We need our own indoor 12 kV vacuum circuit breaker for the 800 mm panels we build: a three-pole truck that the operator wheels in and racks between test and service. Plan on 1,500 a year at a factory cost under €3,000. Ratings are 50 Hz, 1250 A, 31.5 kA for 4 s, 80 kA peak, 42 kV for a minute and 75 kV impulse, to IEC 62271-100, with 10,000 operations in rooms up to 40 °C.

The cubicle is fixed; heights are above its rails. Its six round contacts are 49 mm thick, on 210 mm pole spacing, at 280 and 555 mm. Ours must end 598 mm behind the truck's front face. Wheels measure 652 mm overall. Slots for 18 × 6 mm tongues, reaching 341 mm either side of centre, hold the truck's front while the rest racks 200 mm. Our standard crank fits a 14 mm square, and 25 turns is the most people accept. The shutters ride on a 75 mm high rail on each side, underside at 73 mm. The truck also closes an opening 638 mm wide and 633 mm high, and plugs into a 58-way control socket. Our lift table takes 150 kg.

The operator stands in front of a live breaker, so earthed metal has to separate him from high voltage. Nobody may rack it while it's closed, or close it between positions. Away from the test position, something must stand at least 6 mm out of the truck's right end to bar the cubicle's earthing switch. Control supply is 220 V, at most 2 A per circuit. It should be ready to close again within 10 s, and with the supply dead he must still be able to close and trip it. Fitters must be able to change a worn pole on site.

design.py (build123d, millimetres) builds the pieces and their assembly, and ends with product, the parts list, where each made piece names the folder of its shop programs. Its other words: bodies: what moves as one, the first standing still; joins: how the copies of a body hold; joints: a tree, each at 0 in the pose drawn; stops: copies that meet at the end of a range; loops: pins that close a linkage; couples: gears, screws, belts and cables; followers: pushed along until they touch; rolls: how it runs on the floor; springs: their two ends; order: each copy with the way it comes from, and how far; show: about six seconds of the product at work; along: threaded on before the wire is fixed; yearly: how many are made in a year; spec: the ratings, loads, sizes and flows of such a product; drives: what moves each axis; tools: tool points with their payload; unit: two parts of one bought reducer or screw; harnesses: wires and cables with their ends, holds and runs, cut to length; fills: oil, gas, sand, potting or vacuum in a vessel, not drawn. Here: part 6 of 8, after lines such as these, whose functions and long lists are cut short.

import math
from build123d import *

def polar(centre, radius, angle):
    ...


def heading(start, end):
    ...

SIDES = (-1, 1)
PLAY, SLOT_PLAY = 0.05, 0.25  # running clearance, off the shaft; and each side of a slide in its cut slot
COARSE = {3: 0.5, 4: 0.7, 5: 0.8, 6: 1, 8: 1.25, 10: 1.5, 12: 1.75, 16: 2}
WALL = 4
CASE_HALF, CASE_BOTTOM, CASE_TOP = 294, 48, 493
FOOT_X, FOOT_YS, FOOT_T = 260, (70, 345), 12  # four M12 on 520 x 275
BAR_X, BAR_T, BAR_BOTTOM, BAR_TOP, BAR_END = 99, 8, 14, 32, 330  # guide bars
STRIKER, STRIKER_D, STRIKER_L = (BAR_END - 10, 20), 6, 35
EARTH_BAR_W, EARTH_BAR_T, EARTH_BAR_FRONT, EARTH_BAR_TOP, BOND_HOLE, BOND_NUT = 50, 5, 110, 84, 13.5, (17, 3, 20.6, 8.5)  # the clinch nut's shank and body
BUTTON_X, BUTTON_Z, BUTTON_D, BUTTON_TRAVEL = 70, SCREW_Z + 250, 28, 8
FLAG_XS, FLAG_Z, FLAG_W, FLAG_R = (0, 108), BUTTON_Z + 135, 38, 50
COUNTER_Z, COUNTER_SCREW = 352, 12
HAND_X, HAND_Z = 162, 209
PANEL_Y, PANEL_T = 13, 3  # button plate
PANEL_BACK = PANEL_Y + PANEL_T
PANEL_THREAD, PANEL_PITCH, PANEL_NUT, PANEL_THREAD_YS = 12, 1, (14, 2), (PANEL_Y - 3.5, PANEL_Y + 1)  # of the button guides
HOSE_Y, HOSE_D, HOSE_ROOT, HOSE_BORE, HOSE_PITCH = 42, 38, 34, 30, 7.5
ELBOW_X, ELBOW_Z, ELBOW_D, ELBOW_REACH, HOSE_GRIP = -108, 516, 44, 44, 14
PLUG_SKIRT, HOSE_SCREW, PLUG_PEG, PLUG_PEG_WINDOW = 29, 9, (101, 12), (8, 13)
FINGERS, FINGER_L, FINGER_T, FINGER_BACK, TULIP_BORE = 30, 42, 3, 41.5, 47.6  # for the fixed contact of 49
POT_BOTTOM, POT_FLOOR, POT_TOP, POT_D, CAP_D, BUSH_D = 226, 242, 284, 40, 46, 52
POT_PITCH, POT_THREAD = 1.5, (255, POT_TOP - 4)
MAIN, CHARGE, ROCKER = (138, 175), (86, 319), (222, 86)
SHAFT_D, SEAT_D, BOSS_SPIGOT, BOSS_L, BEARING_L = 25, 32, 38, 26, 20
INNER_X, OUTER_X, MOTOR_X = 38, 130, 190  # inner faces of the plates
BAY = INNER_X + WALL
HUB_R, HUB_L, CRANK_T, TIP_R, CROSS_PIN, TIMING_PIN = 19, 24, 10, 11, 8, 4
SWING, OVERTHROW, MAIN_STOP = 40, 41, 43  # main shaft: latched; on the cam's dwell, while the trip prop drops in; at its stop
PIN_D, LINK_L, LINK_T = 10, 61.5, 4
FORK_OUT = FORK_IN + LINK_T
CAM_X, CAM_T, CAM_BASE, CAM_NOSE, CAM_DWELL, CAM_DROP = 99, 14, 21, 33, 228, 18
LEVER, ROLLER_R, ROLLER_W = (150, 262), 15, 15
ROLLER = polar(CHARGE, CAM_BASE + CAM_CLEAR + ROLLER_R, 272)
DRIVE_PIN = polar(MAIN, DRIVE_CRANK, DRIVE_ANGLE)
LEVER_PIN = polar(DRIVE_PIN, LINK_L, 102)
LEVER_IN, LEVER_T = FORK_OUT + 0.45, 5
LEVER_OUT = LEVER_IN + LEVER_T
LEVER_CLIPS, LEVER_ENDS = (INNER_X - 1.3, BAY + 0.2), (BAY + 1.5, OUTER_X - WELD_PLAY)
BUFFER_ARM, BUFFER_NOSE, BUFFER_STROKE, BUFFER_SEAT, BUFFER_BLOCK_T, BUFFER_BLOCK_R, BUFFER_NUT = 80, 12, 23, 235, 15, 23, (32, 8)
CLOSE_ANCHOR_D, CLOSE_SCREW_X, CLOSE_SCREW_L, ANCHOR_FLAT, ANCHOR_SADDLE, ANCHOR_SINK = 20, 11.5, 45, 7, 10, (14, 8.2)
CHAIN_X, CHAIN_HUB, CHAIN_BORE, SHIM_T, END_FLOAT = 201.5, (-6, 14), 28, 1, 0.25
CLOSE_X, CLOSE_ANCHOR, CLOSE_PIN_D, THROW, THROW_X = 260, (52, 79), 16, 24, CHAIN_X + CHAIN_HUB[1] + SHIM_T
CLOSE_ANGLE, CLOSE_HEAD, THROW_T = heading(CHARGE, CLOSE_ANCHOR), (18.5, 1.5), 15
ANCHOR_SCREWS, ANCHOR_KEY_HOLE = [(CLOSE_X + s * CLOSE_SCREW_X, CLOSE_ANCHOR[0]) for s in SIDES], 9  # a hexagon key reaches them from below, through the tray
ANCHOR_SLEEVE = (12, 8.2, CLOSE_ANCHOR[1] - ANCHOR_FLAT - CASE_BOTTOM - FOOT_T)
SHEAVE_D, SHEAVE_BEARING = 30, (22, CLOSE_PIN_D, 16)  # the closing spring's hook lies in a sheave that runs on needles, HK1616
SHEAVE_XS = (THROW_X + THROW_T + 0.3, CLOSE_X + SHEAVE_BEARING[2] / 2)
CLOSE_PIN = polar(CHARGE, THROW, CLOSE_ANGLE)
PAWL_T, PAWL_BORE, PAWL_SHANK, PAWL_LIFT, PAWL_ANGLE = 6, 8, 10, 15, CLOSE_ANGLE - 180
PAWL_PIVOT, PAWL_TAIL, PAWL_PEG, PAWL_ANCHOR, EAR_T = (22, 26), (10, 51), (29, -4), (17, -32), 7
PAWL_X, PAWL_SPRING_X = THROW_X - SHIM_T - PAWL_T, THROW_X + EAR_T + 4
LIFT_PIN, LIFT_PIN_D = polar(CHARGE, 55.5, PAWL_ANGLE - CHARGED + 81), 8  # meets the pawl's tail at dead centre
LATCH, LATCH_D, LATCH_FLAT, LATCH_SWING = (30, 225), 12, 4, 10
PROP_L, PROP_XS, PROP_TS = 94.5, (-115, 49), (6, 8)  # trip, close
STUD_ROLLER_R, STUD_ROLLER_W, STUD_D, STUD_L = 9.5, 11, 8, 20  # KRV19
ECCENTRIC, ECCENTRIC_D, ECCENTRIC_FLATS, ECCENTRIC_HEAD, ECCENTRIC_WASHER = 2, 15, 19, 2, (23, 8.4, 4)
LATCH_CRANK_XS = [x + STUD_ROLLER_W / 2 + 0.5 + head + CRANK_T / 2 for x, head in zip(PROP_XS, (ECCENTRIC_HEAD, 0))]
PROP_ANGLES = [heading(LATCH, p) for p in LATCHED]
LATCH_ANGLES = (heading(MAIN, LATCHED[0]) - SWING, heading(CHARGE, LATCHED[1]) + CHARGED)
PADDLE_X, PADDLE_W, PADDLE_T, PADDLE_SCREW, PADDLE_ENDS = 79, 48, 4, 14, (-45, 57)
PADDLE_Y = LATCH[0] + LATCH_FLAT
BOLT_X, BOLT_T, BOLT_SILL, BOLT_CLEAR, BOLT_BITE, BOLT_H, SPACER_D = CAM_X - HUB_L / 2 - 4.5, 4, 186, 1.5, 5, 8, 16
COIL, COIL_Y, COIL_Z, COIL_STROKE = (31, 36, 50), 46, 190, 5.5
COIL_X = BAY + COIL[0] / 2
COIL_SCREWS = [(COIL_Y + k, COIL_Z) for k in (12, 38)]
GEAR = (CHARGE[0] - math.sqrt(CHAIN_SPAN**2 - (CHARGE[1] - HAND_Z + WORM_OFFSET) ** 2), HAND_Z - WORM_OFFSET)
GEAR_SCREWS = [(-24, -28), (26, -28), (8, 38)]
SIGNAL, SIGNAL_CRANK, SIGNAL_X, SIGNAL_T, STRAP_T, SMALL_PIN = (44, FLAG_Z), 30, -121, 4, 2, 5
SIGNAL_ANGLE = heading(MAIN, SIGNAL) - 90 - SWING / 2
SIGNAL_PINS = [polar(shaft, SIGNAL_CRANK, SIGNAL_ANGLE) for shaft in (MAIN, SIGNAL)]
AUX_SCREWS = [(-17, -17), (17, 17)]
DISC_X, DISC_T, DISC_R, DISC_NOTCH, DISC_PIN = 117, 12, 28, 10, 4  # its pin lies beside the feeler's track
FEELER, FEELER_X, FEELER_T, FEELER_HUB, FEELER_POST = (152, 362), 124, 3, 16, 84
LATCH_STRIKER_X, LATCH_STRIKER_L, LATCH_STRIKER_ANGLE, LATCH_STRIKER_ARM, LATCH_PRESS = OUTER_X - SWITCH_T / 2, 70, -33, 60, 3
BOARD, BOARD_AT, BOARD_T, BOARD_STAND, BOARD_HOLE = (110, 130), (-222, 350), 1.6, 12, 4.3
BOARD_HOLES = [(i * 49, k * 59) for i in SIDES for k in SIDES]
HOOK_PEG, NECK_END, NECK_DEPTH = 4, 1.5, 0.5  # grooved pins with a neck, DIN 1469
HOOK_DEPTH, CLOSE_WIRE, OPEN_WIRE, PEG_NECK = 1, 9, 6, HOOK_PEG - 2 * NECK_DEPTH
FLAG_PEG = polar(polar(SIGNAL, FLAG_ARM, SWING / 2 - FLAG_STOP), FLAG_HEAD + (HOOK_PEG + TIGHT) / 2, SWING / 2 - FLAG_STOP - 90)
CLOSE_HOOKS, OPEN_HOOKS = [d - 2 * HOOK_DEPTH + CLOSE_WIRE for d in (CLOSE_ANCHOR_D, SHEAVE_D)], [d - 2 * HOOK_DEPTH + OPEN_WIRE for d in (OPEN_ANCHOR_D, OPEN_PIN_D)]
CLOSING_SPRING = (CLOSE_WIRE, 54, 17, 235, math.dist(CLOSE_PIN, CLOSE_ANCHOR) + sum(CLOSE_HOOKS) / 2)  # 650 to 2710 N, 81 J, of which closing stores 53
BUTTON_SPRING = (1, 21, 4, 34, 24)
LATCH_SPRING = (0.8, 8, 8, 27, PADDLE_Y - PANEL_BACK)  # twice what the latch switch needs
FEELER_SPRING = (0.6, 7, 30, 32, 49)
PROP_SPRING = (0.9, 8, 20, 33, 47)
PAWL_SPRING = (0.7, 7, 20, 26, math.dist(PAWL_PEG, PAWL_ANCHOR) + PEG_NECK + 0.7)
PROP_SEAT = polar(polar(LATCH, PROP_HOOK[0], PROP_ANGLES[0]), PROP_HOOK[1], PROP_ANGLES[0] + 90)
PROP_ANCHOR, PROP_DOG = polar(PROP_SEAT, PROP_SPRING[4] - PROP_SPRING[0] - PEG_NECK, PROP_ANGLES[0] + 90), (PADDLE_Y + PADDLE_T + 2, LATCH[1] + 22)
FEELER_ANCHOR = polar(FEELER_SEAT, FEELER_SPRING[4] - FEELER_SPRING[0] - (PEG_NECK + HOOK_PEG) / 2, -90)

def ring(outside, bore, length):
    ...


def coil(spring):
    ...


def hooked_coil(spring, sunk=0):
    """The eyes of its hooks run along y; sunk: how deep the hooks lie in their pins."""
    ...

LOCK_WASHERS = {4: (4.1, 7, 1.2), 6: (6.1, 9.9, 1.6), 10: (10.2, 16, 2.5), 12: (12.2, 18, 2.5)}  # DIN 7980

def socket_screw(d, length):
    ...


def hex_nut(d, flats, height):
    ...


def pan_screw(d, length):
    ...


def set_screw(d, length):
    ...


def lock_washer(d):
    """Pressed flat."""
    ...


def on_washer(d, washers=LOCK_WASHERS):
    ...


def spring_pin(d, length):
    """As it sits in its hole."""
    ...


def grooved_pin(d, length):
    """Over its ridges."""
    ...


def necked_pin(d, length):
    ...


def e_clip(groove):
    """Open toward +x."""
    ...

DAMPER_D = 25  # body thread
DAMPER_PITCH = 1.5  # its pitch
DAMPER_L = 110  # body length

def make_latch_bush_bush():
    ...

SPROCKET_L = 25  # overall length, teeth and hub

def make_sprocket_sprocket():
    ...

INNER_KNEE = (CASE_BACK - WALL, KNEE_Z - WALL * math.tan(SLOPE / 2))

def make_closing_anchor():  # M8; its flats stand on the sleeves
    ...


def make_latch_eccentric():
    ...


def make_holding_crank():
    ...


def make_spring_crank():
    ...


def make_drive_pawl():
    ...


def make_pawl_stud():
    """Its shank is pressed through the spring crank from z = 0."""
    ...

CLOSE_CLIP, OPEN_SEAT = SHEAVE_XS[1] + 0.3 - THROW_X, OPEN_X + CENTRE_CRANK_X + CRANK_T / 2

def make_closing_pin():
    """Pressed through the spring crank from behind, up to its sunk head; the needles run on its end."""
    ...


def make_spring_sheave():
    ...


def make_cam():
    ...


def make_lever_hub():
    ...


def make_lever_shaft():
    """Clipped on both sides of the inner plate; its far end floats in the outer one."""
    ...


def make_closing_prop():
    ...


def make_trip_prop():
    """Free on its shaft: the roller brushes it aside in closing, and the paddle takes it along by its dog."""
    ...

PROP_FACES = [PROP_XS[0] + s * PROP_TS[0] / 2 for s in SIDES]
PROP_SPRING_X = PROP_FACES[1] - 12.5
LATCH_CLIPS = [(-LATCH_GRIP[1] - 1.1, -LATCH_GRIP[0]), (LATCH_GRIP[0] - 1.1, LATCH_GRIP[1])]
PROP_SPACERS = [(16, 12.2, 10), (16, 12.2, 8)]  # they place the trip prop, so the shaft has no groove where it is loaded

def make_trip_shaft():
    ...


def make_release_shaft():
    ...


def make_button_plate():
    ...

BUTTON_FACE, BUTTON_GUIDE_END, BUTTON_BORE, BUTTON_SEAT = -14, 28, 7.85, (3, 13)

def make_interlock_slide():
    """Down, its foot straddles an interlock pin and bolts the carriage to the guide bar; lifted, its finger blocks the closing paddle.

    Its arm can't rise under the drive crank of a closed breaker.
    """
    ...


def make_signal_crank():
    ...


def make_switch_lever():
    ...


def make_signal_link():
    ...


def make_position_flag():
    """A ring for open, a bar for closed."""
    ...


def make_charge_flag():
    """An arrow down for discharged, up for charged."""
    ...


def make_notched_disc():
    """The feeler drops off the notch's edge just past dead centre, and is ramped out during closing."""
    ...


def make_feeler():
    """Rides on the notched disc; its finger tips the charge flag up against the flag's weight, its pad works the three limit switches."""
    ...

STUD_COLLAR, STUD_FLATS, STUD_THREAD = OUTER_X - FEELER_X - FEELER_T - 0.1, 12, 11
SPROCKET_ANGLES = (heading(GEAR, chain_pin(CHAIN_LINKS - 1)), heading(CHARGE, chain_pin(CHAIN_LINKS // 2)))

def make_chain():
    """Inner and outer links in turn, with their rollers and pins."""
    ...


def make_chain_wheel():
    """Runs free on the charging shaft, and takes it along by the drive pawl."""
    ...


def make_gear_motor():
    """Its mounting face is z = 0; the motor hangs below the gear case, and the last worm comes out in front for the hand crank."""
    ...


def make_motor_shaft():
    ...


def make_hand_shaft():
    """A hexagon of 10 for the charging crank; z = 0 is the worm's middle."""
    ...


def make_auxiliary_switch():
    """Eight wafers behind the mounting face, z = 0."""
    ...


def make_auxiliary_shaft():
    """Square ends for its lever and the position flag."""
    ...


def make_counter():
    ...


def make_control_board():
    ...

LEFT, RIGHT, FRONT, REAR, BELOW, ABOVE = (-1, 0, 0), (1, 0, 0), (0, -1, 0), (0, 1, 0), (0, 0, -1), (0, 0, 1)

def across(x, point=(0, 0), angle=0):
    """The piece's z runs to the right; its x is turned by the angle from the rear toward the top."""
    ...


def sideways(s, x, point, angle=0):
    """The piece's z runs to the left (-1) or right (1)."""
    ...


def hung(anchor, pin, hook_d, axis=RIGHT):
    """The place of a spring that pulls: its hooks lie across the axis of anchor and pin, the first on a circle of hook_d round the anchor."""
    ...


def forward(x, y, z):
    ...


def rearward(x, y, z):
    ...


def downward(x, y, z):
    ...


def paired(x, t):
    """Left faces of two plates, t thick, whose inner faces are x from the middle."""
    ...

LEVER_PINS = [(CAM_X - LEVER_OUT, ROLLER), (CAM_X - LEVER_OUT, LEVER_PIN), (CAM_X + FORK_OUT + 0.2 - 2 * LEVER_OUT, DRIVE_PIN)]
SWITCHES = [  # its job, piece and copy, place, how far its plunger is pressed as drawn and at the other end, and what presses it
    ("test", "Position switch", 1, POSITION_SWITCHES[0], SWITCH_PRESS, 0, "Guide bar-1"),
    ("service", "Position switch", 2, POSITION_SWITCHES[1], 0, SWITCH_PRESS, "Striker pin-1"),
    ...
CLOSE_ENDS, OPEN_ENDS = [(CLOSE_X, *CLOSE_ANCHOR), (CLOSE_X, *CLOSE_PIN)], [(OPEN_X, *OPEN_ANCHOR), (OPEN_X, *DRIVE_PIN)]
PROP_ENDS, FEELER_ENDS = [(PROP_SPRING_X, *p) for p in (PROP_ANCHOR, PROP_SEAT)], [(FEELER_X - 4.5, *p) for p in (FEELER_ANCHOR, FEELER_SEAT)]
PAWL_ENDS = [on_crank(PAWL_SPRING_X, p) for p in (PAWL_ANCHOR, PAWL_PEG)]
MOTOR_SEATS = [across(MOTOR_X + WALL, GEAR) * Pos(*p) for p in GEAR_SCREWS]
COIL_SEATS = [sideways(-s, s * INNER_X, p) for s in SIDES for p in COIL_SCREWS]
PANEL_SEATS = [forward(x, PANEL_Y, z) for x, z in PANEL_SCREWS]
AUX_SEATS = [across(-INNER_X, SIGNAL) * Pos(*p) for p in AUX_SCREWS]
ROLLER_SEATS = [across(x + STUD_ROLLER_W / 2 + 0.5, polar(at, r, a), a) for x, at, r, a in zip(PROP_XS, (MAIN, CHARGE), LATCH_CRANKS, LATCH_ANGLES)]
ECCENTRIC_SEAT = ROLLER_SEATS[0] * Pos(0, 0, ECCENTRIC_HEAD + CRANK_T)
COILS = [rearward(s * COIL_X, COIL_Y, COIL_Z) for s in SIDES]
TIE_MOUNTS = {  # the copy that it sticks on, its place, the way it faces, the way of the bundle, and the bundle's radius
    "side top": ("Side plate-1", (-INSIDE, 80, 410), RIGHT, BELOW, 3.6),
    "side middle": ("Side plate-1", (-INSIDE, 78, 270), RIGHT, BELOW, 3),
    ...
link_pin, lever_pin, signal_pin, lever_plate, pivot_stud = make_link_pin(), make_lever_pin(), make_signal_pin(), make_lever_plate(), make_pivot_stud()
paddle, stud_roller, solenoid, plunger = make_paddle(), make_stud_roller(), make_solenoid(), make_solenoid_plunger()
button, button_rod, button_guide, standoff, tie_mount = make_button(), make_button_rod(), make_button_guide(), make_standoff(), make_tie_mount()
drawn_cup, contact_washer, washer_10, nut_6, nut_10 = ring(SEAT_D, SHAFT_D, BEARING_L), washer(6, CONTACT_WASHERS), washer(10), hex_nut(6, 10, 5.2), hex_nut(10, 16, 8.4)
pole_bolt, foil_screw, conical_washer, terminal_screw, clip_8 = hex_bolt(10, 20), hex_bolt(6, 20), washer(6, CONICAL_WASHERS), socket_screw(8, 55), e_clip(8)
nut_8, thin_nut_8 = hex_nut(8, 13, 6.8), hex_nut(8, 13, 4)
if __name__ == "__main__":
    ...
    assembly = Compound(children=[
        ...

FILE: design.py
        across(CAM_X, CHARGE) * make_cam(),  # Cam-1
        across(LATCH_CRANK_XS[1], CHARGE, LATCH_ANGLES[1]) * make_holding_crank(),  # Holding crank-1
        across(DISC_X, CHARGE) * make_notched_disc(),  # Notched disc-1
        across(THROW_X, CHARGE, PAWL_ANGLE) * make_spring_crank(),  # Spring crank-1
        across(THROW_X, CLOSE_PIN) * make_closing_pin(),  # Closing pin-1
        across(0, CLOSE_PIN) * make_spring_sheave(),  # Spring sheave-1
        sideways(-1, SHEAVE_XS[1], CLOSE_PIN) * ring(*SHEAVE_BEARING),  # Sheave bearing-1
        across(THROW_X + CLOSE_CLIP, CLOSE_PIN) * e_clip(12),  # Sheave clip-1
        hung(*CLOSE_ENDS, CLOSE_HOOKS[0]) * hooked_coil(CLOSING_SPRING, HOOK_DEPTH),  # Closing spring-1
        across(CLOSE_X, CLOSE_ANCHOR) * make_closing_anchor(),  # Closing anchor-1
        *[downward(*p, CASE_BOTTOM + ANCHOR_SINK[1]) * socket_screw(8, CLOSE_SCREW_L) for p in ANCHOR_SCREWS],  # Anchor screw
        *[Pos(*p, CASE_BOTTOM + FOOT_T) * ring(*ANCHOR_SLEEVE) for p in ANCHOR_SCREWS],  # Anchor sleeve
        across(PAWL_X, CHARGE, PAWL_ANGLE) * make_drive_pawl(),  # Drive pawl-1
        across(THROW_X + THROW_T, CHARGE, PAWL_ANGLE) * downward(*PAWL_PIVOT, 0) * make_pawl_stud(),  # Pawl stud-1
        across(PAWL_X - 0.2, CHARGE, PAWL_ANGLE) * downward(*PAWL_PIVOT, 0) * e_clip(6),  # Pawl clip-1
        across(PAWL_SPRING_X - 16.5, CHARGE, PAWL_ANGLE) * Pos(*PAWL_PEG) * necked_pin(HOOK_PEG, 20),  # Pawl peg-1
        hung(*PAWL_ENDS, PEG_NECK + PAWL_SPRING[0]) * hooked_coil(PAWL_SPRING, NECK_DEPTH),  # Pawl spring-1
        across(MOTOR_X, LIFT_PIN) * grooved_pin(LIFT_PIN_D, 26),  # Lift pin-1
        across(CHAIN_X, CHARGE, PAWL_ANGLE) * make_chain_wheel(),  # Chain wheel-1
        across(CHAIN_X + CHAIN_HUB[0], CHARGE) * ring(CHAIN_BORE, SHAFT_D + PLAY, CHAIN_HUB[1] - CHAIN_HUB[0]),  # Chain wheel bush-1
        *[across(CHAIN_X + u, CHARGE) * ring(35, SHAFT_D, SHIM_T) for u in (CHAIN_HUB[0] - END_FLOAT - SHIM_T, CHAIN_HUB[1])],  # Chain wheel shim
        across(CHAIN_X, GEAR, SPROCKET_ANGLES[0]) * make_sprocket_sprocket(),  # Motor sprocket-1
        *[across(CHAIN_X + SPROCKET_L / 2, GEAR, SPROCKET_ANGLES[0] + a) * Pos(r + 8, 0, 0) * Rot(0, 90, 0) * set_screw(5, 8) for a, r in ((0, 9.5), (90, 7.5))],  # Sprocket set screw
        across(CHAIN_X, GEAR) * make_chain(),  # Chain-1
        across(MOTOR_X, GEAR) * make_gear_motor(),  # Gear motor-1
        across(MOTOR_X, GEAR, SPROCKET_ANGLES[0]) * make_motor_shaft(),  # Motor shaft-1
        forward(HAND_X, GEAR[0], HAND_Z) * make_hand_shaft(),  # Hand shaft-1
        *[seat * lock_washer(6) for seat in MOTOR_SEATS],  # Motor lock washer
        *[seat * on_washer(6) * socket_screw(6, 16) for seat in MOTOR_SEATS],  # Motor screw
        across(INNER_X, LEVER) * make_lever_shaft(),  # Lever shaft-1
        *[across(x, LEVER) * e_clip(9) for x in LEVER_CLIPS],  # Lever shaft clip
        across(LEVER_ENDS[0], LEVER) * make_lever_hub(),  # Lever hub-1
        *[across(x, LEVER) * ring(14, 12, 15) for x in (LEVER_ENDS[0], LEVER_ENDS[1] - 15)],  # Lever bush
        *[across(CAM_X + u, LEVER) * lever_plate for u in paired(LEVER_IN, LEVER_T)],  # Lever plate
        *[across(x, p) * lever_pin for x, p in LEVER_PINS],  # Lever pin
        *[across(x + 2 * LEVER_OUT + 0.2, p) * clip_8 for x, p in LEVER_PINS],  # Lever clip
        across(CAM_X - ROLLER_W / 2, ROLLER) * ring(2 * ROLLER_R, PIN_D, ROLLER_W),  # Cam roller-1
        *[across(CAM_X + u, ROLLER) * washer_10 for u in paired(LEVER_IN - 2, 2)],  # Roller washer
        *[across(x, p) * ring(SPACER_D, 10.5, CRANK_T) for x, p in ((CAM_X - CRANK_T / 2, LEVER_PIN), (CAM_X - FORK_OUT - 0.3 - CRANK_T, DRIVE_PIN))],  # Link spacer
        *[seat * stud_roller for seat in ROLLER_SEATS],  # Latch roller
        ROLLER_SEATS[0] * Pos(ECCENTRIC, 0, 0) * make_latch_eccentric(),  # Latch eccentric-1
        ECCENTRIC_SEAT * ring(*ECCENTRIC_WASHER),  # Eccentric washer-1
        ECCENTRIC_SEAT * Pos(0, 0, ECCENTRIC_WASHER[2]) * thin_nut_8,  # Eccentric nut-1
        ROLLER_SEATS[1] * Pos(0, 0, CRANK_T) * nut_8,  # Roller nut-1
        across(0, LATCH) * make_trip_shaft(),  # Trip shaft-1
        across(0, LATCH) * make_release_shaft(),  # Release shaft-1
        *[sideways(s * way, s * x, LATCH) * make_latch_bush_bush() for s in SIDES for way, x in ((1, BAY), (-1, OUTER_X))],  # Latch bush
        *[across(x, LATCH) * e_clip(9) for xs in LATCH_CLIPS for x in xs],  # Latch clip
        across(PROP_XS[0], LATCH, PROP_ANGLES[0]) * make_trip_prop(),  # Trip prop-1
        sideways(-1, PROP_FACES[0] - 0.2, LATCH) * ring(*PROP_SPACERS[0]),  # Long prop spacer-1
        across(PROP_FACES[1] + 0.2, LATCH) * ring(*PROP_SPACERS[1]),  # Short prop spacer-1
        across(PROP_FACES[0], PROP_DOG) * grooved_pin(HOOK_PEG, 24),  # Prop peg-1
        across(PROP_SPRING_X - 10.5, PROP_ANCHOR) * necked_pin(HOOK_PEG, 14),  # Anchor peg-1
        across(PAWL_SPRING_X - 10.5, CHARGE, PAWL_ANGLE) * Pos(*PAWL_ANCHOR) * necked_pin(HOOK_PEG, 14),  # Anchor peg-2
        sideways(-1, PROP_FACES[1], PROP_SEAT) * necked_pin(HOOK_PEG, 16),  # Hook peg-1
        hung(*PROP_ENDS, PEG_NECK + PROP_SPRING[0]) * hooked_coil(PROP_SPRING, NECK_DEPTH),  # Prop spring-1
        across(PROP_XS[1], LATCH, PROP_ANGLES[1]) * make_closing_prop(),  # Closing prop-1
        across(PROP_XS[1], LATCH, PROP_ANGLES[1]) * forward(0, 11, 0) * spring_pin(3, 22),  # Latch pin-1
        across(LATCH_STRIKER_X, LATCH, LATCH_STRIKER_ANGLE) * across(-LATCH_D / 2) * grooved_pin(STRIKER_D, LATCH_STRIKER_L),  # Latch striker-1
        *[forward(s * PADDLE_X, PADDLE_Y + PADDLE_T, LATCH[1]) * paddle for s in SIDES],  # Paddle
        *[forward(s * PADDLE_X + k * PADDLE_SCREW, LATCH[0] - LATCH_FLAT, LATCH[1]) * socket_screw(4, 12) for s in SIDES for k in SIDES],  # Paddle screw
        *[place * solenoid for place in COILS],  # Solenoid
        *[place * plunger for place in COILS],  # Solenoid plunger
        *[seat * lock_washer(4) for seat in COIL_SEATS],  # Solenoid lock washer
        *[seat * on_washer(4) * socket_screw(4, 12) for seat in COIL_SEATS],  # Solenoid screw
        forward(0, PANEL_BACK, 0) * make_button_plate(),  # Button plate-1
        *[seat * lock_washer(6) for seat in PANEL_SEATS],  # Button plate lock washer
        *[seat * on_washer(6) * socket_screw(6, 16) for seat in PANEL_SEATS],  # Button plate screw
        *[rearward(s * BUTTON_X, BUTTON_FACE, BUTTON_Z) * button for s in SIDES[:1]],  # Trip button
        *[rearward(s * BUTTON_X, BUTTON_FACE, BUTTON_Z) * button for s in SIDES[1:]],  # Close button
        *[rearward(s * BUTTON_X, 0, BUTTON_Z) * button_rod for s in SIDES],  # Button rod
        *[rearward(s * BUTTON_X, 0, BUTTON_Z) * button_guide for s in SIDES],  # Button guide
        *[forward(s * BUTTON_X, PANEL_Y, BUTTON_Z) * hex_nut(PANEL_THREAD, *PANEL_NUT) for s in SIDES],  # Button guide nut
        *[rearward(s * BUTTON_X, BUTTON_GUIDE_END, BUTTON_Z) * e_clip(6) for s in SIDES],  # Button clip
        *[forward(s * BUTTON_X, PANEL_Y, BUTTON_Z) * coil(BUTTON_SPRING) for s in SIDES],  # Button spring
        *[rearward(s * COIL_X, PANEL_Y, COIL_Z) * grooved_pin(5, 12) for s in SIDES],  # Spring peg
        *[rearward(s * COIL_X, PANEL_BACK, COIL_Z) * coil(LATCH_SPRING) for s in SIDES],  # Latch spring
        forward(0, PANEL_Y, COUNTER_Z) * make_counter(),  # Counter-1
        *[rearward(s * COUNTER_SCREW, PANEL_BACK, COUNTER_Z) * pan_screw(3, 8) for s in SIDES],  # Counter screw
        across(BAR_X - BAR_T / 2) * make_interlock_slide(),  # Interlock slide-1
        across(SIGNAL_X, MAIN, SIGNAL_ANGLE) * make_signal_crank(),  # Signal crank-1
        across(SIGNAL_X - 0.5 - STRAP_T, SIGNAL_PINS[0], heading(*SIGNAL_PINS)) * make_signal_link(),  # Signal link-1
        across(SIGNAL_X, SIGNAL, SIGNAL_ANGLE) * make_switch_lever(),  # Switch lever-1
        across(-BAY, SIGNAL) * make_auxiliary_switch(),  # Auxiliary switch-1
        across(-BAY, SIGNAL, SIGNAL_ANGLE) * make_auxiliary_shaft(),  # Auxiliary shaft-1
        *[seat * lock_washer(4) for seat in AUX_SEATS],  # Auxiliary lock washer
        *[seat * on_washer(4) * socket_screw(4, 12) for seat in AUX_SEATS],  # Auxiliary screw
        across(FLAG_XS[0], SIGNAL, -SWING / 2) * make_position_flag(),  # Position flag-1
        across(FLAG_XS[1], SIGNAL, SWING / 2) * make_charge_flag(),  # Charge flag-1
        across(FEELER_X, FEELER) * make_feeler(),  # Feeler-1
        *[sideways(-1, OUTER_X, p) * pivot_stud for p in (FEELER, SIGNAL)],  # Pivot stud
        *[across(OUTER_X + WALL, p) * nut_6 for p in (FEELER, SIGNAL)],  # Pivot nut
        *[sideways(-1, OUTER_X - STUD_COLLAR - FEELER_HUB - 0.3, p, 90) * e_clip(6) for p in (FEELER, SIGNAL)],  # Pivot clip
        *[sideways(-1, SIGNAL_X + SIGNAL_T, p) * signal_pin for p in SIGNAL_PINS],  # Signal pin
        *[sideways(-1, SIGNAL_X - STRAP_T - 0.7, p) * e_clip(4) for p in SIGNAL_PINS],  # Signal clip
        sideways(-1, OUTER_X + WALL, FEELER_ANCHOR) * necked_pin(HOOK_PEG, 18),  # Feeler peg-1
        sideways(-1, OUTER_X + WALL, FLAG_PEG) * grooved_pin(HOOK_PEG, 12),  # Flag peg-1
        hung(*FEELER_ENDS, PEG_NECK + FEELER_SPRING[0]) * hooked_coil(FEELER_SPRING, NECK_DEPTH),  # Feeler spring-1
        forward(BOARD_AT[0], INNER_KNEE[0] - BOARD_STAND, BOARD_AT[1]) * make_control_board(),  # Control board-1
        *[forward(BOARD_AT[0] + u, INNER_KNEE[0], BOARD_AT[1] + v) * standoff for u, v in BOARD_HOLES],  # Standoff
        *[forward(BOARD_AT[0] + u, INNER_KNEE[0] - BOARD_STAND - BOARD_T, BOARD_AT[1] + v) * pan_screw(4, 8) for u, v in BOARD_HOLES],  # Board screw
        *[Location(Plane(at, x_dir=along, z_dir=up)) * tie_mount for _, at, up, along, _ in TIE_MOUNTS.values()],  # Tie mount
    ])


# ---------------------------------------------------------------- product
PHASES = list(enumerate("ABC", 1))
GREY, YELLOW_ZINC, BROWN, PALE_GREEN = "#d6d9dc paint", "#9a7a30 zinc steel", "#45221a plastic", "#a3b8ae plastic"
S235, S355, FREE_CUTTING, ALLOY, CASE_HARDENING = "mild steel S235", "structural steel S355", "free-cutting steel 11SMnPb30", "alloy steel 42CrMo4", "case-hardening steel 16MnCr5"


def made(material, finish, *names, **more):
    return {name: {"folder": name.lower().replace(" ", "_"), "material": material, "finish": finish, **more} for name in names}


def standard(kind, *names, **more):
    return {name: {"bought": kind, **more} for name in names}


def bought(kind, material, finish, grams, **more):
    return {"bought": kind, "material": material, "finish": finish, "grams": grams, **more}


def thread(male, d, pitch, start, end):
    return {"male": male, "d": d, "pitch": pitch, "from": start, "to": end}


def axial(male, d, pitch, z0, z1):
    return thread(male, d, pitch, (0, 0, z0), (0, 0, z1))


def some(name, *numbers):
    return [f"{name}-{k}" for k in numbers]


def first(name, count):
    return some(name, *range(1, count + 1))


def batch(name, k, count):
    """The k-th set of so many copies."""
    return some(name, *range((k - 1) * count + 1, k * count + 1))


def each(k, *names):
    return [f"{name}-{k}" for name in names]


def join(how, base, *others):
    return [[other, base, how] for other in others]


def pairs(how, these, those):
    return [[a, b, how] for a, b in zip(these, those)]


def put(names, way=None, travel=0, **more):
    return {"put": [names] if isinstance(names, str) else names, **({"from": way, "travel": travel} if way else {}), **more}


def reach_in(names, shift, out=(0, -250, 0)):
    """In through the open front, then sideways into place."""
    return put(names, path=[(shift, 0, 0), out])


def group(name, *steps):
    return {"group": name, "steps": list(steps)}


def slanted(angle):
    return (0, *polar((0, 0), 1, angle))


def hinge(name, x, point, span=None, on="frame", axis=RIGHT, **more):
    return {"name": name, "type": "hinge", "on": on, "moves": name, "at": (x, *point), "axis": axis, **({"range": span} if span else {}), **more}


def slide(name, at, axis, travel, on="frame", **more):
    return {"name": name, "type": "slide", "on": on, "moves": name, "at": at, "axis": axis, "range": [0, travel], **more}


def stop(joint, at, *between):
    return {"joint": joint, "at": at, "between": between}


def follower(joint, toward, *between):
    return {"joint": joint, "between": between, "toward": toward}


def spring(copy, body, start, other, end):
    return {"copy": copy, "from": [body, start], "to": [other, end]}


def pulling(copy, sizes, body, other, anchor, pin):
    """One hook swivels on its pin, so the fitted length is laid off from that pin's axis."""
    return spring(copy, body, tuple(Vector(pin) + (Vector(anchor) - Vector(pin)).normalized() * sizes[4]), other, pin)


def loop(a, b, x, point, **more):
    return {"between": [a, b], "at": (x, *point), "axis": RIGHT, **more}


MOTOR = "charging motor 220 V 70 W with worm gearbox, 10 rpm, 30 N m, hand input 20:1, motor and hand input each through a freewheel"
SOLENOID = "push solenoid 220 V 242 W, short duty, frame 50 x 36 x 31, stroke 5.5"
MICROSWITCH = "miniature snap-action switch 28 x 16 x 10, sprung overtravel plunger, travel 5.5, 16 A 250 V, with blow-out magnet for 220 V DC, three tabs 4.8 at one end"
BUFFER = "industrial shock absorber M25 x 1.5, stroke 25, 136 N m"
AUXILIARY = "rotary auxiliary switch 8 NO + 8 NC, 220 V 10 A, throw 40 degrees"

PIECES = {
    **made(S235, GREY, "Back wall", "Side plate", "Roof", "Sill", "Inner plate", "Outer plate", "Motor plate", "Bearing boss", "Rocker lug", "Foot pad", "Screw block", "Slide guide",
           "Charging boss", "Anchor pad", "Anchor bridge", "Cover catch", "Lacing bar"),
    **made(S355, GREY, "Stop pin"),
    **made(S235, GREY, "Buffer block", threads=[axial(False, DAMPER_D, DAMPER_PITCH, 0, BUFFER_BLOCK_T)]),
    **made("steel DC01", GREY, "Front cover", "Top shield", "Lock plate", "Side strip", "Strip leg", "Corner plate"),
    **made("ABS V0", "#2b2a2e plastic", "Fascia"),
    **made("aluminium 1050-H14", "#7b869a paint", "Rating plate", "Type plate"),
    **made("PA6-GF30 V0", PALE_GREEN, "Plug hood", "Plug lever"),
    **made(S235, YELLOW_ZINC, "Shutter bracket", "Tray", "Foot post", "Cross wall", "Tongue guide", "Socket stud", "Socket plate", "Socket ring", "Handle",
           "Lever hub", "Paddle", "Button plate", "Signal link", "Switch lever", "Signal crank", "Roller arm", "Tongue catch", "Flyweight", "Hook spacer", "Shaft spacer",
           "Backstop hub", "Torque arm"),
    **made(S355, YELLOW_ZINC, "Lever plate", "Link", "Rocker", "Guide bar", "Tongue", "Interlock bar", "Interlock slide", "Earthing slide", "Tongue stop", "Closing hook",
           "Closing anchor", "Opening anchor"),
    **made("high-strength steel S700MC", YELLOW_ZINC, "Beam", "Socket guard", "Beam stiffener"),
    **made(FREE_CUTTING, YELLOW_ZINC, "Screw collar", "End collar", "Button rod", "Pivot stud", "Rod insert"),
    **made(FREE_CUTTING, "#a3b8ae paint", "Plug pivot"),
    **made("steel C45", YELLOW_ZINC, "Wheel", "Axle", "Rod fork", "Notched disc", "Latch eccentric"),
    **made("steel C45", "steel", "Lead screw", "Charging shaft"),
    **made("bronze CuSn12", "bronze", "Drive nut", "Screw bush", "Thrust sleeve", "Slide block"),
    **made("brass C360", "brass", "Pole insert"),
    **made("brass C360", "brass", "Button guide", threads=[axial(True, PANEL_THREAD, PANEL_PITCH, *PANEL_THREAD_YS)]),
    **made("G10 laminate", "#b9b56a plastic", "Switch pad"),
    **made("cast epoxy", BROWN, "Pole cylinder", "Arm sleeve", "Pull rod"),
    **made("PC V0", BROWN, "Pole cap"),
    **made("copper ETP", "silver", "Terminal", "Contact arm", "Tulip finger", "Stem clamp", "Earth bar"),
    **made("aluminium 6101-T6", "silver", "Upper bracket", "Lower bracket"),
    **made("copper OFHC", "copper", "Fixed stem", "Moving stem", "Field cup", "Vapour shield"),
    **made("copper-chromium contact", "copper", "Contact"),
    **made("ceramic Al2O3", "white", "Envelope"),
    **made("stainless steel 304L", "stainless steel", "Top plate", "Bottom plate", "End shield", "Bellows shield", "Contact support", "Tulip ring"),
    **made("nickel alloy Kovar", "nickel", "Seal ring", "Shield flange"),
    **made("stainless steel 316L", "stainless steel", "Bellows"),
    **made("PA6", "white plastic", "Rod bush", "Stem guide"),
    **made("acetal (POM)", "white plastic", "Feeler"),
    **made("steel C45", YELLOW_ZINC, "Spring pot", threads=[axial(True, POT_D, POT_PITCH, *POT_THREAD)]),
    **made("steel C45", YELLOW_ZINC, "Spring cap", threads=[axial(False, POT_D, POT_PITCH, *POT_THREAD)]),
    **made(ALLOY, "blackened steel", "Piston"),
    **made(ALLOY, "steel", "Main shaft", "Lever shaft", "Trip shaft", "Release shaft", "Link pin", "Rocker pin", "Lever pin", "Opening pin", "Pawl stud"),
    **made(ALLOY, YELLOW_ZINC, "Pole crank", "Drive crank", "Trip crank", "Holding crank", "Spring crank"),
    **made("cold-heading steel C10C", "zinc steel", "Signal pin"),
    **made(CASE_HARDENING, "blackened steel", "Cam", "Trip prop", "Closing prop", "Drive pawl"),
    **made(CASE_HARDENING, "steel", "Closing pin"),
    **made("steel C45", "blackened steel", "Chain wheel", "Spring sheave"),
    **made("spring steel", "blackened steel", "Closing spring", "Opening spring"),
    **made("stainless steel 304", "stainless steel", "Tongue spring", "Socket spring", "Button spring", "Latch spring", "Feeler spring", "Prop spring", "Pawl spring", "Earthing spring", "Catch spring"),
    **made("ABS", "#c8202c plastic", "Trip button", folder="button"),
    **made("ABS", "#0f7a4d plastic", "Close button", folder="button"),
    **made("ABS", "#0f6a45 plastic", "Position flag"),
    **made("ABS", "#cf7a22 plastic", "Charge flag"),
    **made("FR4", "green plastic", "Control board"),
    **standard("TAPPING 3.5x9.5", "Fascia screw", "Plug screw"),
    **standard("TAPPING 3.5x13", "Plug clip screw"),
    **standard("ISO7045 M3x8", "Counter screw"),
    **standard("ISO7045 M3x16", "Interlock switch screw"),
    **standard("ISO7045 M3x20", "Position switch screw"),
    **standard("ISO7045 M3x35", "Limit switch screw"),
    **standard("ISO7045 M4x8", "Guide screw", "Board screw"),
    **standard("ISO7045 M6x12", "Cover screw"),
    **standard("ISO4762 M4x12", "Paddle screw", "Solenoid screw", "Auxiliary screw"),
    **standard("ISO4762 M6x12", "Shield screw", "Roof clip screw"),
    **standard("ISO4762 M6x12", "Socket stop screw", finish=YELLOW_ZINC),
    **standard("ISO4762 M6x16", "Nut screw", "Handle screw", "Motor screw", "Button plate screw"),
    **standard("ISO4762 M8x40", "Clamp screw"),
    **standard("ISO4762 M8x55", "Terminal screw"),
    **standard("ISO4762 M10x25", "Bracket bolt", finish="zinc steel"),
    **standard("ISO4762 M12x30", "Chassis bolt"),
    **standard("ISO4762 M12x50", "Stem bolt"),
    **standard("ISO4762 M16x90", "Arm bolt"),
    **standard("ISO4017 M6x12", "Strip screw"),
    **standard("ISO4017 M6x16", "Earth screw"),

    **standard("ISO10642 M6x16", "Earth bar screw", finish="zinc steel"),
    **standard("ISO4032 M3", "Position switch nut"),
    **standard("ISO4032 M6", "Earth bar nut", "Earth nut", "Pivot nut"),
    **standard("CLINCH M6", "Clinch nut"),
    **standard("INSERT M3x4", "Hose insert"),
    **standard("ISO4017 M6x20", "Lower foil screw", "Upper foil screw"),
    **standard("ISO4017 M10x20", "Pole bolt"),
    **standard("ISO4026 M3x6", "Hose screw", finish="zinc steel"),
    **standard("ISO4026 M5x8", "Sprocket set screw"),
    **standard("ISO4032 M8", "Socket nut", "Clamp nut", "Roller nut"),
    **standard("ISO4035 M8", "Tension lock nut", "Eccentric nut"),
    **standard("ISO4017 M8x80", "Tension screw"),
    **standard("ISO4762 M8x45", "Anchor screw"),
    **standard("ISO4032 M10", "Bracket nut"),
    **standard("ISO4017 M12x25", "Bond screw"),
    **standard("BEARING 686", "Earthing roller"),
    "Roller pin": bought("parallel pin ISO 2338, 6 m6 x 8", "steel", "steel", 1.8),
    **standard("ISO4035 M12", "Wipe nut"),
    **standard("ISO7089 M10", "Roller washer", "Bracket washer"),
    **standard("ISO7089 M14", "Wheel washer"),
    **standard("DIN6799 4", "Signal clip"),
    **standard("DIN6799 6", "Button clip", "Pivot clip", "Pawl clip"),
    **standard("DIN6799 8", "Link clip", "Lever clip"),
    **standard("DIN6799 9", "Lever shaft clip", "Latch clip", "Rocker clip"),
    **standard("DIN6799 12", "Sheave clip"),
    **{name: bought(f"slotted spring pin ISO 8752, {size}", "spring steel", "blackened steel", grams)
       for name, size, grams in (("Latch pin", "3 x 22", 0.8), ("Timing pin", "4 x 36", 2.3), ("Collar pin", "5 x 26", 2.6), ("Cross pin", "8 x 36", 9))},
    **{name: bought(f"grooved pin ISO 8740, {size}", "steel", "zinc steel", grams)
       for name, size, grams in (("Prop peg", "4 x 24", 2.4), ("Flag peg", "4 x 12", 1.2), ("Guide peg", "5 x 8", 1.2), ("Spring peg", "5 x 12", 1.9),
                                 ("Catch peg", "4 x 14", 1.4), ("Striker pin", "6 x 35", 7.8), ("Lift pin", "8 x 26", 10.3))},
    **{name: bought(f"half-length grooved pin ISO 8745, {size}", "steel", "zinc steel", grams)
       for name, size, grams in (("Catch pin", "6 x 40", 8.9), ("Latch striker", "6 x 70", 15.5), ("Interlock pin", "8 x 32", 12.6))},
    **{name: bought(f"grooved pin with neck DIN 1469, {size}", "steel", "zinc steel", grams)
       for name, size, grams in (("Anchor peg", "4 x 14", 1.4), ("Hook peg", "4 x 16", 1.6), ("Feeler peg", "4 x 18", 1.8), ("Pawl peg", "4 x 20", 2),
                                 ("Earthing peg", "4 x 20", 2), ("Earthing pin", "6 x 18", 4))},
    **{name: bought(f"conical spring washer {size}, drawn flat", "spring steel", "zinc steel", grams)
       for size, grams, *names in (("DIN 6796, 6.4 x 14 x 1.5", 1.4, "Foil washer", "Earth washer", "Earth bar washer"), ("DIN 6796, 13 x 29 x 3", 12.4, "Stem washer", "Bond washer"),
                                   ("DIN 6796, 8.4 x 18 x 2", 3.1, "Clamp washer"), ("for M16, 16.4 x 32 x 3", 14, "Arm washer")) for name in names},
    **{f"{name} washer": bought("serrated contact washer NFE 25-511 Z, 6.1 x 12.2 x 1.2", "spring steel", "zinc steel", 0.8) for name in ("Cover", "Shield", "Strip", "Earth contact")},
    "Bond nut": bought("self-clinching nut M12, for hole 17", "steel", "zinc steel", 18, threads=[axial(False, 12, COARSE[12], -BOND_NUT[1], BOND_NUT[3])]),
    **{f"{name} lock washer": bought("spring lock washer M{}, DIN 7980, square section, {} x {} x {}".format(d, *LOCK_WASHERS[d]), "spring steel", "zinc steel", grams)
       for d, grams, *names in ((4, 0.2, "Solenoid", "Auxiliary"), (6, 0.6, "Nut", "Motor", "Button plate"), (10, 2.3, "Pole", "Bracket"), (12, 2.7, "Chassis")) for name in names},
    "Axle nut": bought("hexagon weld nut DIN 929 M10", "steel", YELLOW_ZINC, 10, threads=[axial(False, 10, 1.5, 0, 8)]),
    "Socket washer": bought("large washer ISO 7093, 8.4 x 24 x 2", "steel", YELLOW_ZINC, 6.2),
    "Eccentric washer": bought("hardened washer DIN 6340, 8.4 x 23 x 4", "hardened steel", "blackened steel", 11),
    "Chain wheel shim": bought("shim ring 25 x 35 x 1, steel, DIN 988", "steel", "steel", 3.7),
    **{name: bought(f"spacer sleeve {size}", "steel", "zinc steel", grams)
       for name, size, grams in (("Link spacer", "10.5 x 16 x 10", 9), ("Long catch spacer", "6.2 x 10 x 18", 6.8), ("Short catch spacer", "6.2 x 10 x 5", 1.9),
                                 ("Long prop spacer", "12.2 x 16 x 10", 6.6), ("Short prop spacer", "12.2 x 16 x 8", 5.3), ("Anchor sleeve", "8.2 x 12 x 12", 5.7))},
    "Shaft cap": bought("ribbed push-in plug 32 mm, flat head 46", "TPE", "#dfe1e3 plastic", 4),
    "Lifting cap": bought("hole plug 30 mm, flat head 35, panel 4", "pa66", "#dfe1e3 plastic", 2.7),
    "Service cap": bought("hole plug 18 mm, flat head 27, panel 4", "pa66", "#dfe1e3 plastic", 1.7),
    "Access cap": bought("ribbed push-in plug 26 mm, flat head 30", "TPE", "#dfe1e3 plastic", 2),
    "Pin cap": bought("hole plug 16 mm, flat head 20, panel 4", "pa66", "#dfe1e3 plastic", 1),
    "Elbow": bought("conduit elbow M32 x 1.5 for corrugated hose 38", "pa66", "#b7cbbf plastic", 60,
                    threads=[axial(True, 32, 1.5, 0, -12), *[thread(False, 3, 0.5, *[(HOSE_SCREW - ELBOW_REACH, s * d / 2, ELBOW_Z - CASE_TOP) for d in (ELBOW_D, HOSE_ROOT)]) for s in SIDES]]),
    "Elbow nut": bought("gland lock nut M32 x 1.5, 36 across flats", "brass", "nickel", 13, threads=[axial(False, 32, 1.5, 0, 5)]),
    "Button guide nut": bought("thin panel nut M12x1, hexagon 14, 2 thick, brass", "brass", "nickel", 1.1, threads=[axial(False, PANEL_THREAD, PANEL_PITCH, 0, PANEL_NUT[1])]),
    "Hose": bought("corrugated conduit 38 outside, PVC on a steel spiral", "PVC", "#7f838b plastic", 200),
    "Plug insert": bought("control plug insert, 58 sockets, 16 A 400 V", "pbt", "grey plastic", 220),
    "Lever bush": bought("wrapped composite bush 12 x 14 x 15", "steel-backed PTFE", "bronze", 4.5),
    "Wheel bush": bought("wrapped composite bush 14 x 16 x 15", "steel-backed PTFE", "bronze", 5.2),
    **{name: bought("wrapped composite bush 10 x 12 x 10", "steel-backed PTFE", "bronze", 2.5) for name in ("Crank bush", "Rocker bush")},
    "Pivot bush": bought("wrapped composite bush 12 x 14 x 10", "steel-backed PTFE", "bronze", 3),
    **{name: bought("flanged composite bush 12 x 14 x 7, flange 20", "mild steel strip with sintered bronze and PTFE lining", "tin-plated steel", 3.35) for name in ("Latch bush", "Lug bush")},
    "Needle bearing": bought("drawn cup needle bearing HK2520, 25 x 32 x 20", "bearing steel", "steel", 33),
    "Sheave bearing": bought("drawn cup needle bearing HK1616, 16 x 22 x 16", "bearing steel", "steel", 16),
    "Chain wheel bush": bought("wrapped composite bush 25 x 28 x 20", "steel-backed PTFE", "bronze", 19),
    "Backstop": bought("drawn cup roller clutch with needle bearings HFL2530, 25 x 32 x 30, 66 N m", "bearing steel", "steel", 44),
    "Ball bearing": bought("deep groove ball bearing 6205-2Z, 25 x 52 x 15", "bearing steel", "steel", 130),
    "Spherical roller bearing": bought("spherical roller bearing 22205, 25 x 52 x 18", "bearing steel", "steel", 180),
    "Cam roller": bought("needle track roller NATR10, 10 x 30 x 15", "bearing steel", "steel", 64),
    "Latch roller": bought("stud track roller KRV19, 19 x 11, M8", "bearing steel", "steel", 31, threads=[axial(True, STUD_D, COARSE[STUD_D], STUD_L / 2, STUD_L)]),
    "Garter spring": bought("garter spring, wire 1.1, coil 5, ring 85 as fitted and 68 free, 60 N, non-magnetic", "stainless steel", "stainless steel", 18),  # four give 54 N a finger
    "Foil link": bought("laminated copper foil connector 36 x 6, 800 A", "copper", "copper", 190),
    "Contact spring": bought("stack of 16 disc springs DIN 2093 A, 31.5 x 16.3 x 1.75, 3100 N closed", "spring steel 51CrV4", "blackened steel", 125),
    "Chain": bought("roller chain 06B-1, simplex, 52 pitches", "steel", "steel", 203),
    "Motor sprocket": bought("sprocket 06B-1, 15 teeth, bore 15, keyway 5", "steel C45", "steel", 168,
                             threads=[thread(False, 5, 0.8, (17, 0, 12.5), (7.5, 0, 12.5)), thread(False, 5, 0.8, (0, 17, 12.5), (0, 7.5, 12.5))]),
    "Gear motor": bought(MOTOR, "aluminium and steel", "#3a3d42 paint", 1750, threads=[thread(False, 6, 1, (*p, 0), (*p, -14)) for p in GEAR_SCREWS]),
    "Motor shaft": bought(MOTOR, "steel", "steel", 200),
    "Hand shaft": bought(MOTOR, "steel", "blackened steel", 70),
    "Solenoid": bought(SOLENOID, "steel and copper", "zinc steel", 290,
                       threads=[thread(False, 4, 0.7, (s * COIL[0] / 2, 0, y - COIL_Y), (s * (COIL[0] / 2 - 8), 0, y - COIL_Y)) for s in SIDES for y, _ in COIL_SCREWS]),
    "Solenoid plunger": bought(SOLENOID, "steel", "steel", 36),
    **{name: bought(MICROSWITCH, "pbt", "black plastic", 6.6) for name in ("Microswitch", "Position switch")},
    **{name: bought(MICROSWITCH, "pbt", "red plastic", 0.2) for name in ("Microswitch plunger", "Position switch plunger")},
    "Buffer": bought(BUFFER, "steel", "blackened steel", 280, threads=[axial(True, DAMPER_D, DAMPER_PITCH, -3, 0.4 * DAMPER_D - DAMPER_L)]),
    "Buffer rod": bought(BUFFER, "hardened steel", "chrome", 36),
    "Buffer nut": bought("lock nut M25 x 1.5, 32 across flats", "steel", "blackened steel", 25, threads=[axial(False, DAMPER_D, DAMPER_PITCH, 0, BUFFER_NUT[1])]),
    "Auxiliary switch": bought(AUXILIARY, "pbt", "#6fa8c4 plastic", 280, threads=[thread(False, 4, 0.7, (*p, 0), (*p, -8)) for p in AUX_SCREWS]),
    "Auxiliary shaft": bought(AUXILIARY, "steel", "zinc steel", 65),
    "Counter": bought("impulse counter, 5 digits, 220 V 2 W", "abs", "black plastic", 35, threads=[thread(False, 3, 0.5, (s * COUNTER_SCREW, 0, 0), (s * COUNTER_SCREW, 0, 7)) for s in SIDES]),
    "Plug clip": bought("P-clip for cable 15, band 12, hole 4", "pa66", "black plastic", 1.4),
    "Roof clip": bought("P-clip for cable 12, band 12, hole 6.6", "pa66", "black plastic", 1.4),
    "Tie mount": bought("self-adhesive cable tie mount 19 x 19", "pa66", "white plastic", 0.7),
    "Standoff": bought("hexagon standoff M4 x 12, male and female", "brass", "brass", 3.5, threads=[axial(True, 4, 0.7, 0, -WALL), axial(False, 4, 0.7, BOARD_STAND, BOARD_STAND - 8)]),
}

RELEASES = [(1, -1, "trip", "Trip button-1"), (2, 1, "close", "Close button-1")]
HANDS = [(1, -1, "left handle"), (2, 1, "right handle")]
MAIN_CRANKS = [*first("Pole crank", 3), *first("Drive crank", 2), "Trip crank-1", "Flyweight-1"]
CHARGE_CRANKS = ["Holding crank-1", "Cam-1", "Spring crank-1"]

BODIES = {
    "frame": ["Back wall-1"],
    "rack": ["Beam-1", "Socket guard-1", "Screw bush-1", "Thrust sleeve-1", "Striker pin-1", "Earthing peg-1", "Guide peg-1", "Earthing spring-1", *first("Tongue guide", 4),
             *first("Beam stiffener", 2), *first("Catch peg", 2), *first("Catch spring", 2),
             *[c for k in (1, 2) for c in each(k, "Guide bar", "Socket stud", "Socket washer", "Socket nut", "Socket spring", "Tongue spring", "Catch pin", "Long catch spacer", "Short catch spacer")]],
    "racking screw": ["Lead screw-1", "Screw collar-1", "End collar-1", *first("Collar pin", 2)],
    "socket plate": ["Socket plate-1", "Socket ring-1", *each(1, "Roller arm", "Roller pin", "Earthing roller", "Interlock bar", "Tongue stop"), *first("Interlock pin", 2), *first("Socket stop screw", 2)],
    "earthing slide": ["Earthing slide-1", "Earthing pin-1"],
    **{name: [*each(k, "Tongue", "Handle"), *batch("Handle screw", k, 2)] for k, _, name in HANDS},
    **{f"{name} catch": [f"Tongue catch-{k}"] for k, _, name in HANDS},
    **{f"wheel {k}": each(k, "Wheel", "Wheel bush") for k in range(1, 5)},
    "interlock": ["Interlock slide-1", "Striker pin-2"],
    "chain wheel": ["Chain wheel-1", "Chain wheel bush-1"],
    "charging shaft": ["Charging shaft-1", *CHARGE_CRANKS, *some("Cross pin", 8, 9, 10), "Latch roller-2", "Roller nut-1", "Notched disc-1", "Timing pin-2", "Closing pin-1", "Sheave clip-1",
                       "Pawl stud-1", "Pawl clip-1", "Anchor peg-2", "Pawl spring-1", *first("Chain wheel shim", 2)],
    "spring sheave": ["Spring sheave-1", "Sheave bearing-1"],
    "drive pawl": ["Drive pawl-1", "Pawl peg-1"],
    "motor": ["Motor shaft-1", "Motor sprocket-1", *first("Sprocket set screw", 2)],
    "hand shaft": ["Hand shaft-1"],
    "lever": ["Lever hub-1", *[c for k in (1, 2) for c in each(k, "Lever plate", "Lever bush", "Roller washer")], "Lever pin-1", "Lever clip-1"],
    "cam roller": ["Cam roller-1"],
    "drive link": [*batch("Link", 4, 2), *some("Lever pin", 2, 3), *some("Lever clip", 2, 3), *first("Link spacer", 2)],
    "main shaft": ["Main shaft-1", *MAIN_CRANKS, *first("Cross pin", 7), "Latch roller-1", "Latch eccentric-1", "Eccentric washer-1", "Eccentric nut-1", "Opening pin-1",
                   "Signal crank-1", "Timing pin-1", "Hook spacer-1", "Shaft spacer-1", *first("Crank bush", 3)],
    "closing hook": ["Closing hook-1"],
    **{f"link {p}": [*batch("Link", k, 2), *batch("Link pin", k, 3)[:2], *batch("Link clip", k, 3)[:2]] for k, p in PHASES},
    **{f"rocker {p}": each(k, "Rocker", "Rocker bush", "Pivot bush") for k, p in PHASES},
    **{f"block {p}": [f"Slide block-{k}"] for k, p in PHASES},
    **{f"rod {p}": [*each(k, "Pull rod", "Rod insert", "Wipe nut", "Rod fork", "Spring pot", "Spring cap", "Contact spring"), *each(3 * k, "Link pin", "Link clip")] for k, p in PHASES},
    **{f"contact {p}": [*each(k, "Moving stem", "Bellows shield", "Stem clamp", "Clamp screw", "Clamp nut", "Piston"), *each(2 * k, "Field cup", "Contact support", "Contact"),
                        *batch("Clamp washer", k, 2), *batch("Upper foil screw", k, 4), *batch("Foil washer", k + 3, 4)] for k, p in PHASES},
    "trip latch": ["Trip shaft-1", "Paddle-1", *some("Paddle screw", 1, 2), *first("Latch clip", 2), "Long prop spacer-1", "Short prop spacer-1"],
    "trip prop": ["Trip prop-1", "Prop peg-1", "Hook peg-1"],
    "close latch": ["Release shaft-1", "Closing prop-1", "Latch pin-1", "Latch striker-1", "Paddle-2", *some("Paddle screw", 3, 4), *some("Latch clip", 3, 4)],
    **{f"{name} button": [cap, *each(k, "Button rod", "Button clip")] for k, _, name, cap in RELEASES},
    **{f"{name} coil": [f"Solenoid plunger-{k}"] for k, _, name, _ in RELEASES},
    "signal link": ["Signal link-1", *some("Signal pin", 1, 2), *some("Signal clip", 1, 2)],
    "position flag": ["Auxiliary shaft-1", "Switch lever-1", "Position flag-1"],
    "feeler": ["Feeler-1"],
    "charge flag": ["Charge flag-1"],
    "buffer": ["Buffer rod-1"],
    **{f"{job} switch": [f"{piece} plunger-{k}"] for job, piece, k, *_ in SWITCHES},
    "plug lever": ["Plug lever-1"],
}


def pole_joins(k):
    stem, moving, top, bottom, flange, tube = each(k, "Fixed stem", "Moving stem", "Top plate", "Bottom plate", "Shield flange", "Pole cylinder")
    cups, envelopes, shields, seals = (batch(name, k, 2) for name in ("Field cup", "Envelope", "End shield", "Seal ring"))
    return [
        *join("overmould", tube, *batch("Pole insert", k, 5), *batch("Terminal", k, 2)), *join("snap", tube, f"Pole cap-{k}"),
        *join("overmould", f"Pull rod-{k}", *each(k, "Rod insert", "Spring pot")),
        *join("braze", stem, top, cups[0]), *join("braze", moving, f"Bellows shield-{k}", cups[1]),
        *pairs("braze", batch("Contact", k, 2), cups), *pairs("braze", batch("Contact support", k, 2), cups),
        *join("braze", top, seals[0], shields[0]), *join("braze", bottom, seals[1], shields[1], f"Bellows-{k}"),
        *pairs("braze", seals, envelopes), *join("braze", flange, *envelopes, f"Vapour shield-{k}"),
        *join("snap", f"Lower bracket-{k}", f"Rod bush-{k}"), *join("clamp", moving, f"Stem clamp-{k}"),
    ]


# Machine screws, nuts and spring caps that have no spring washer or lock nut are set with threadlocker, which has no join here
JOINS = [
    *join("weld", "Back wall-1", *first("Side plate", 2), *first("Inner plate", 2), *first("Outer plate", 2), "Motor plate-1", "Roof-1", *first("Rocker lug", 6)),
    *join("weld", "Roof-1", *first("Side plate", 2), *first("Inner plate", 2), *first("Outer plate", 2), "Motor plate-1", *first("Cover catch", 2), "Screw block-7"),
    *join("weld", "Side plate-1", "Sill-1", "Bearing boss-1", "Screw block-1", *some("Foot pad", 1, 2)),
    *join("weld", "Side plate-2", "Sill-1", "Bearing boss-4", "Screw block-2", "Foot pad-3", "Anchor pad-1"), *join("weld", "Sill-1", "Anchor pad-1"),
    *join("weld", "Outer plate-1", "Bearing boss-2", *some("Screw block", 3, 4)),
    *join("weld", "Outer plate-2", "Bearing boss-3", "Stop pin-3", *some("Screw block", 5, 6), "Slide guide-1"),
    *join("weld", "Inner plate-1", *first("Stop pin", 2)), *join("weld", "Inner plate-2", "Charging boss-1"),
    *join("weld", "Anchor bridge-1", *first("Inner plate", 2)), *join("weld", "Buffer block-1", "Side plate-1", "Outer plate-1"),
    *join("weld", "Motor plate-1", "Charging boss-2", "Sill-1"),
    *join("weld", "Lacing bar-1", *first("Outer plate", 2), *first("Inner plate", 2), "Motor plate-1"),
    *pairs("glue", first("Tie mount", len(TIE_MOUNTS)), [mount[0] for mount in TIE_MOUNTS.values()]),
    *join("weld", "Top shield-1", "Lock plate-1", *first("Side strip", 2)), *pairs("weld", first("Strip leg", 2), first("Side strip", 2)),
    *pairs("weld", first("Corner plate", 2), first("Side strip", 2)),
    *[j for k, sheet in enumerate((*first("Side plate", 2), "Roof-1"), 1) for j in join("press", sheet, *batch("Clinch nut", k, 2))],
    *pairs("glue", ["Rating plate-1", "Type plate-1"], ["Front cover-1", "Top shield-1"]),
    *[j for k in (1, 2) for j in join("snap", f"Side plate-{k}", *each(k, "Lifting cap", "Service cap", "Pin cap"))],
    *pairs("press", first("Shaft cap", 2), some("Bearing boss", 1, 4)), *pairs("press", first("Access cap", 2), first("Side plate", 2)),
    *join("press", "Hose-1", "Elbow-1", "Plug hood-1"), *join("press", "Plug hood-1", *first("Hose insert", 2), *first("Plug pivot", 2)),  # the inserts are melted in
    *join("weld", "Tray-1", *first("Cross wall", 3), *first("Foot post", 4), *first("Axle nut", 4)), *pairs("press", first("Wheel bush", 4), first("Wheel", 4)),
    *join("press", "Earth bar-1", "Bond nut-1"),
    *join("weld", "Beam-1", *first("Tongue guide", 4), *first("Guide bar", 2), "Socket guard-1", *first("Socket stud", 2), *first("Beam stiffener", 2)),
    *join("weld", "Socket plate-1", "Socket ring-1", "Roller arm-1", "Interlock bar-1", "Tongue stop-1"), *join("press", "Beam-1", "Screw bush-1", "Earthing peg-1", "Guide peg-1", *first("Catch peg", 2)),
    *join("press", "Roller pin-1", "Roller arm-1", "Earthing roller-1"), *join("press", "Interlock slide-1", "Striker pin-2"),
    *join("press", "Guide bar-1", "Striker pin-1"), *pairs("press", first("Catch pin", 2), first("Guide bar", 2)), *join("press", "Earthing slide-1", "Earthing pin-1"),
    *join("press", "Lead screw-1", *first("Collar pin", 2)), *pairs("press", first("Collar pin", 2), ["Screw collar-1", "End collar-1"]),
    *[j for k, _ in PHASES for j in pole_joins(k)], *[j for k in range(1, 7) for j in join("snap", f"Contact arm-{k}", *batch("Tulip finger", k, FINGERS))],
    *pairs("press", [*first("Needle bearing", 4), "Ball bearing-1", "Spherical roller bearing-1"], [*first("Bearing boss", 4), *first("Charging boss", 2)]),
    *join("weld", "Backstop hub-1", "Torque arm-1"), *pairs("press", ["Backstop-1", "Chain wheel bush-1"], ["Backstop hub-1", "Chain wheel-1"]),
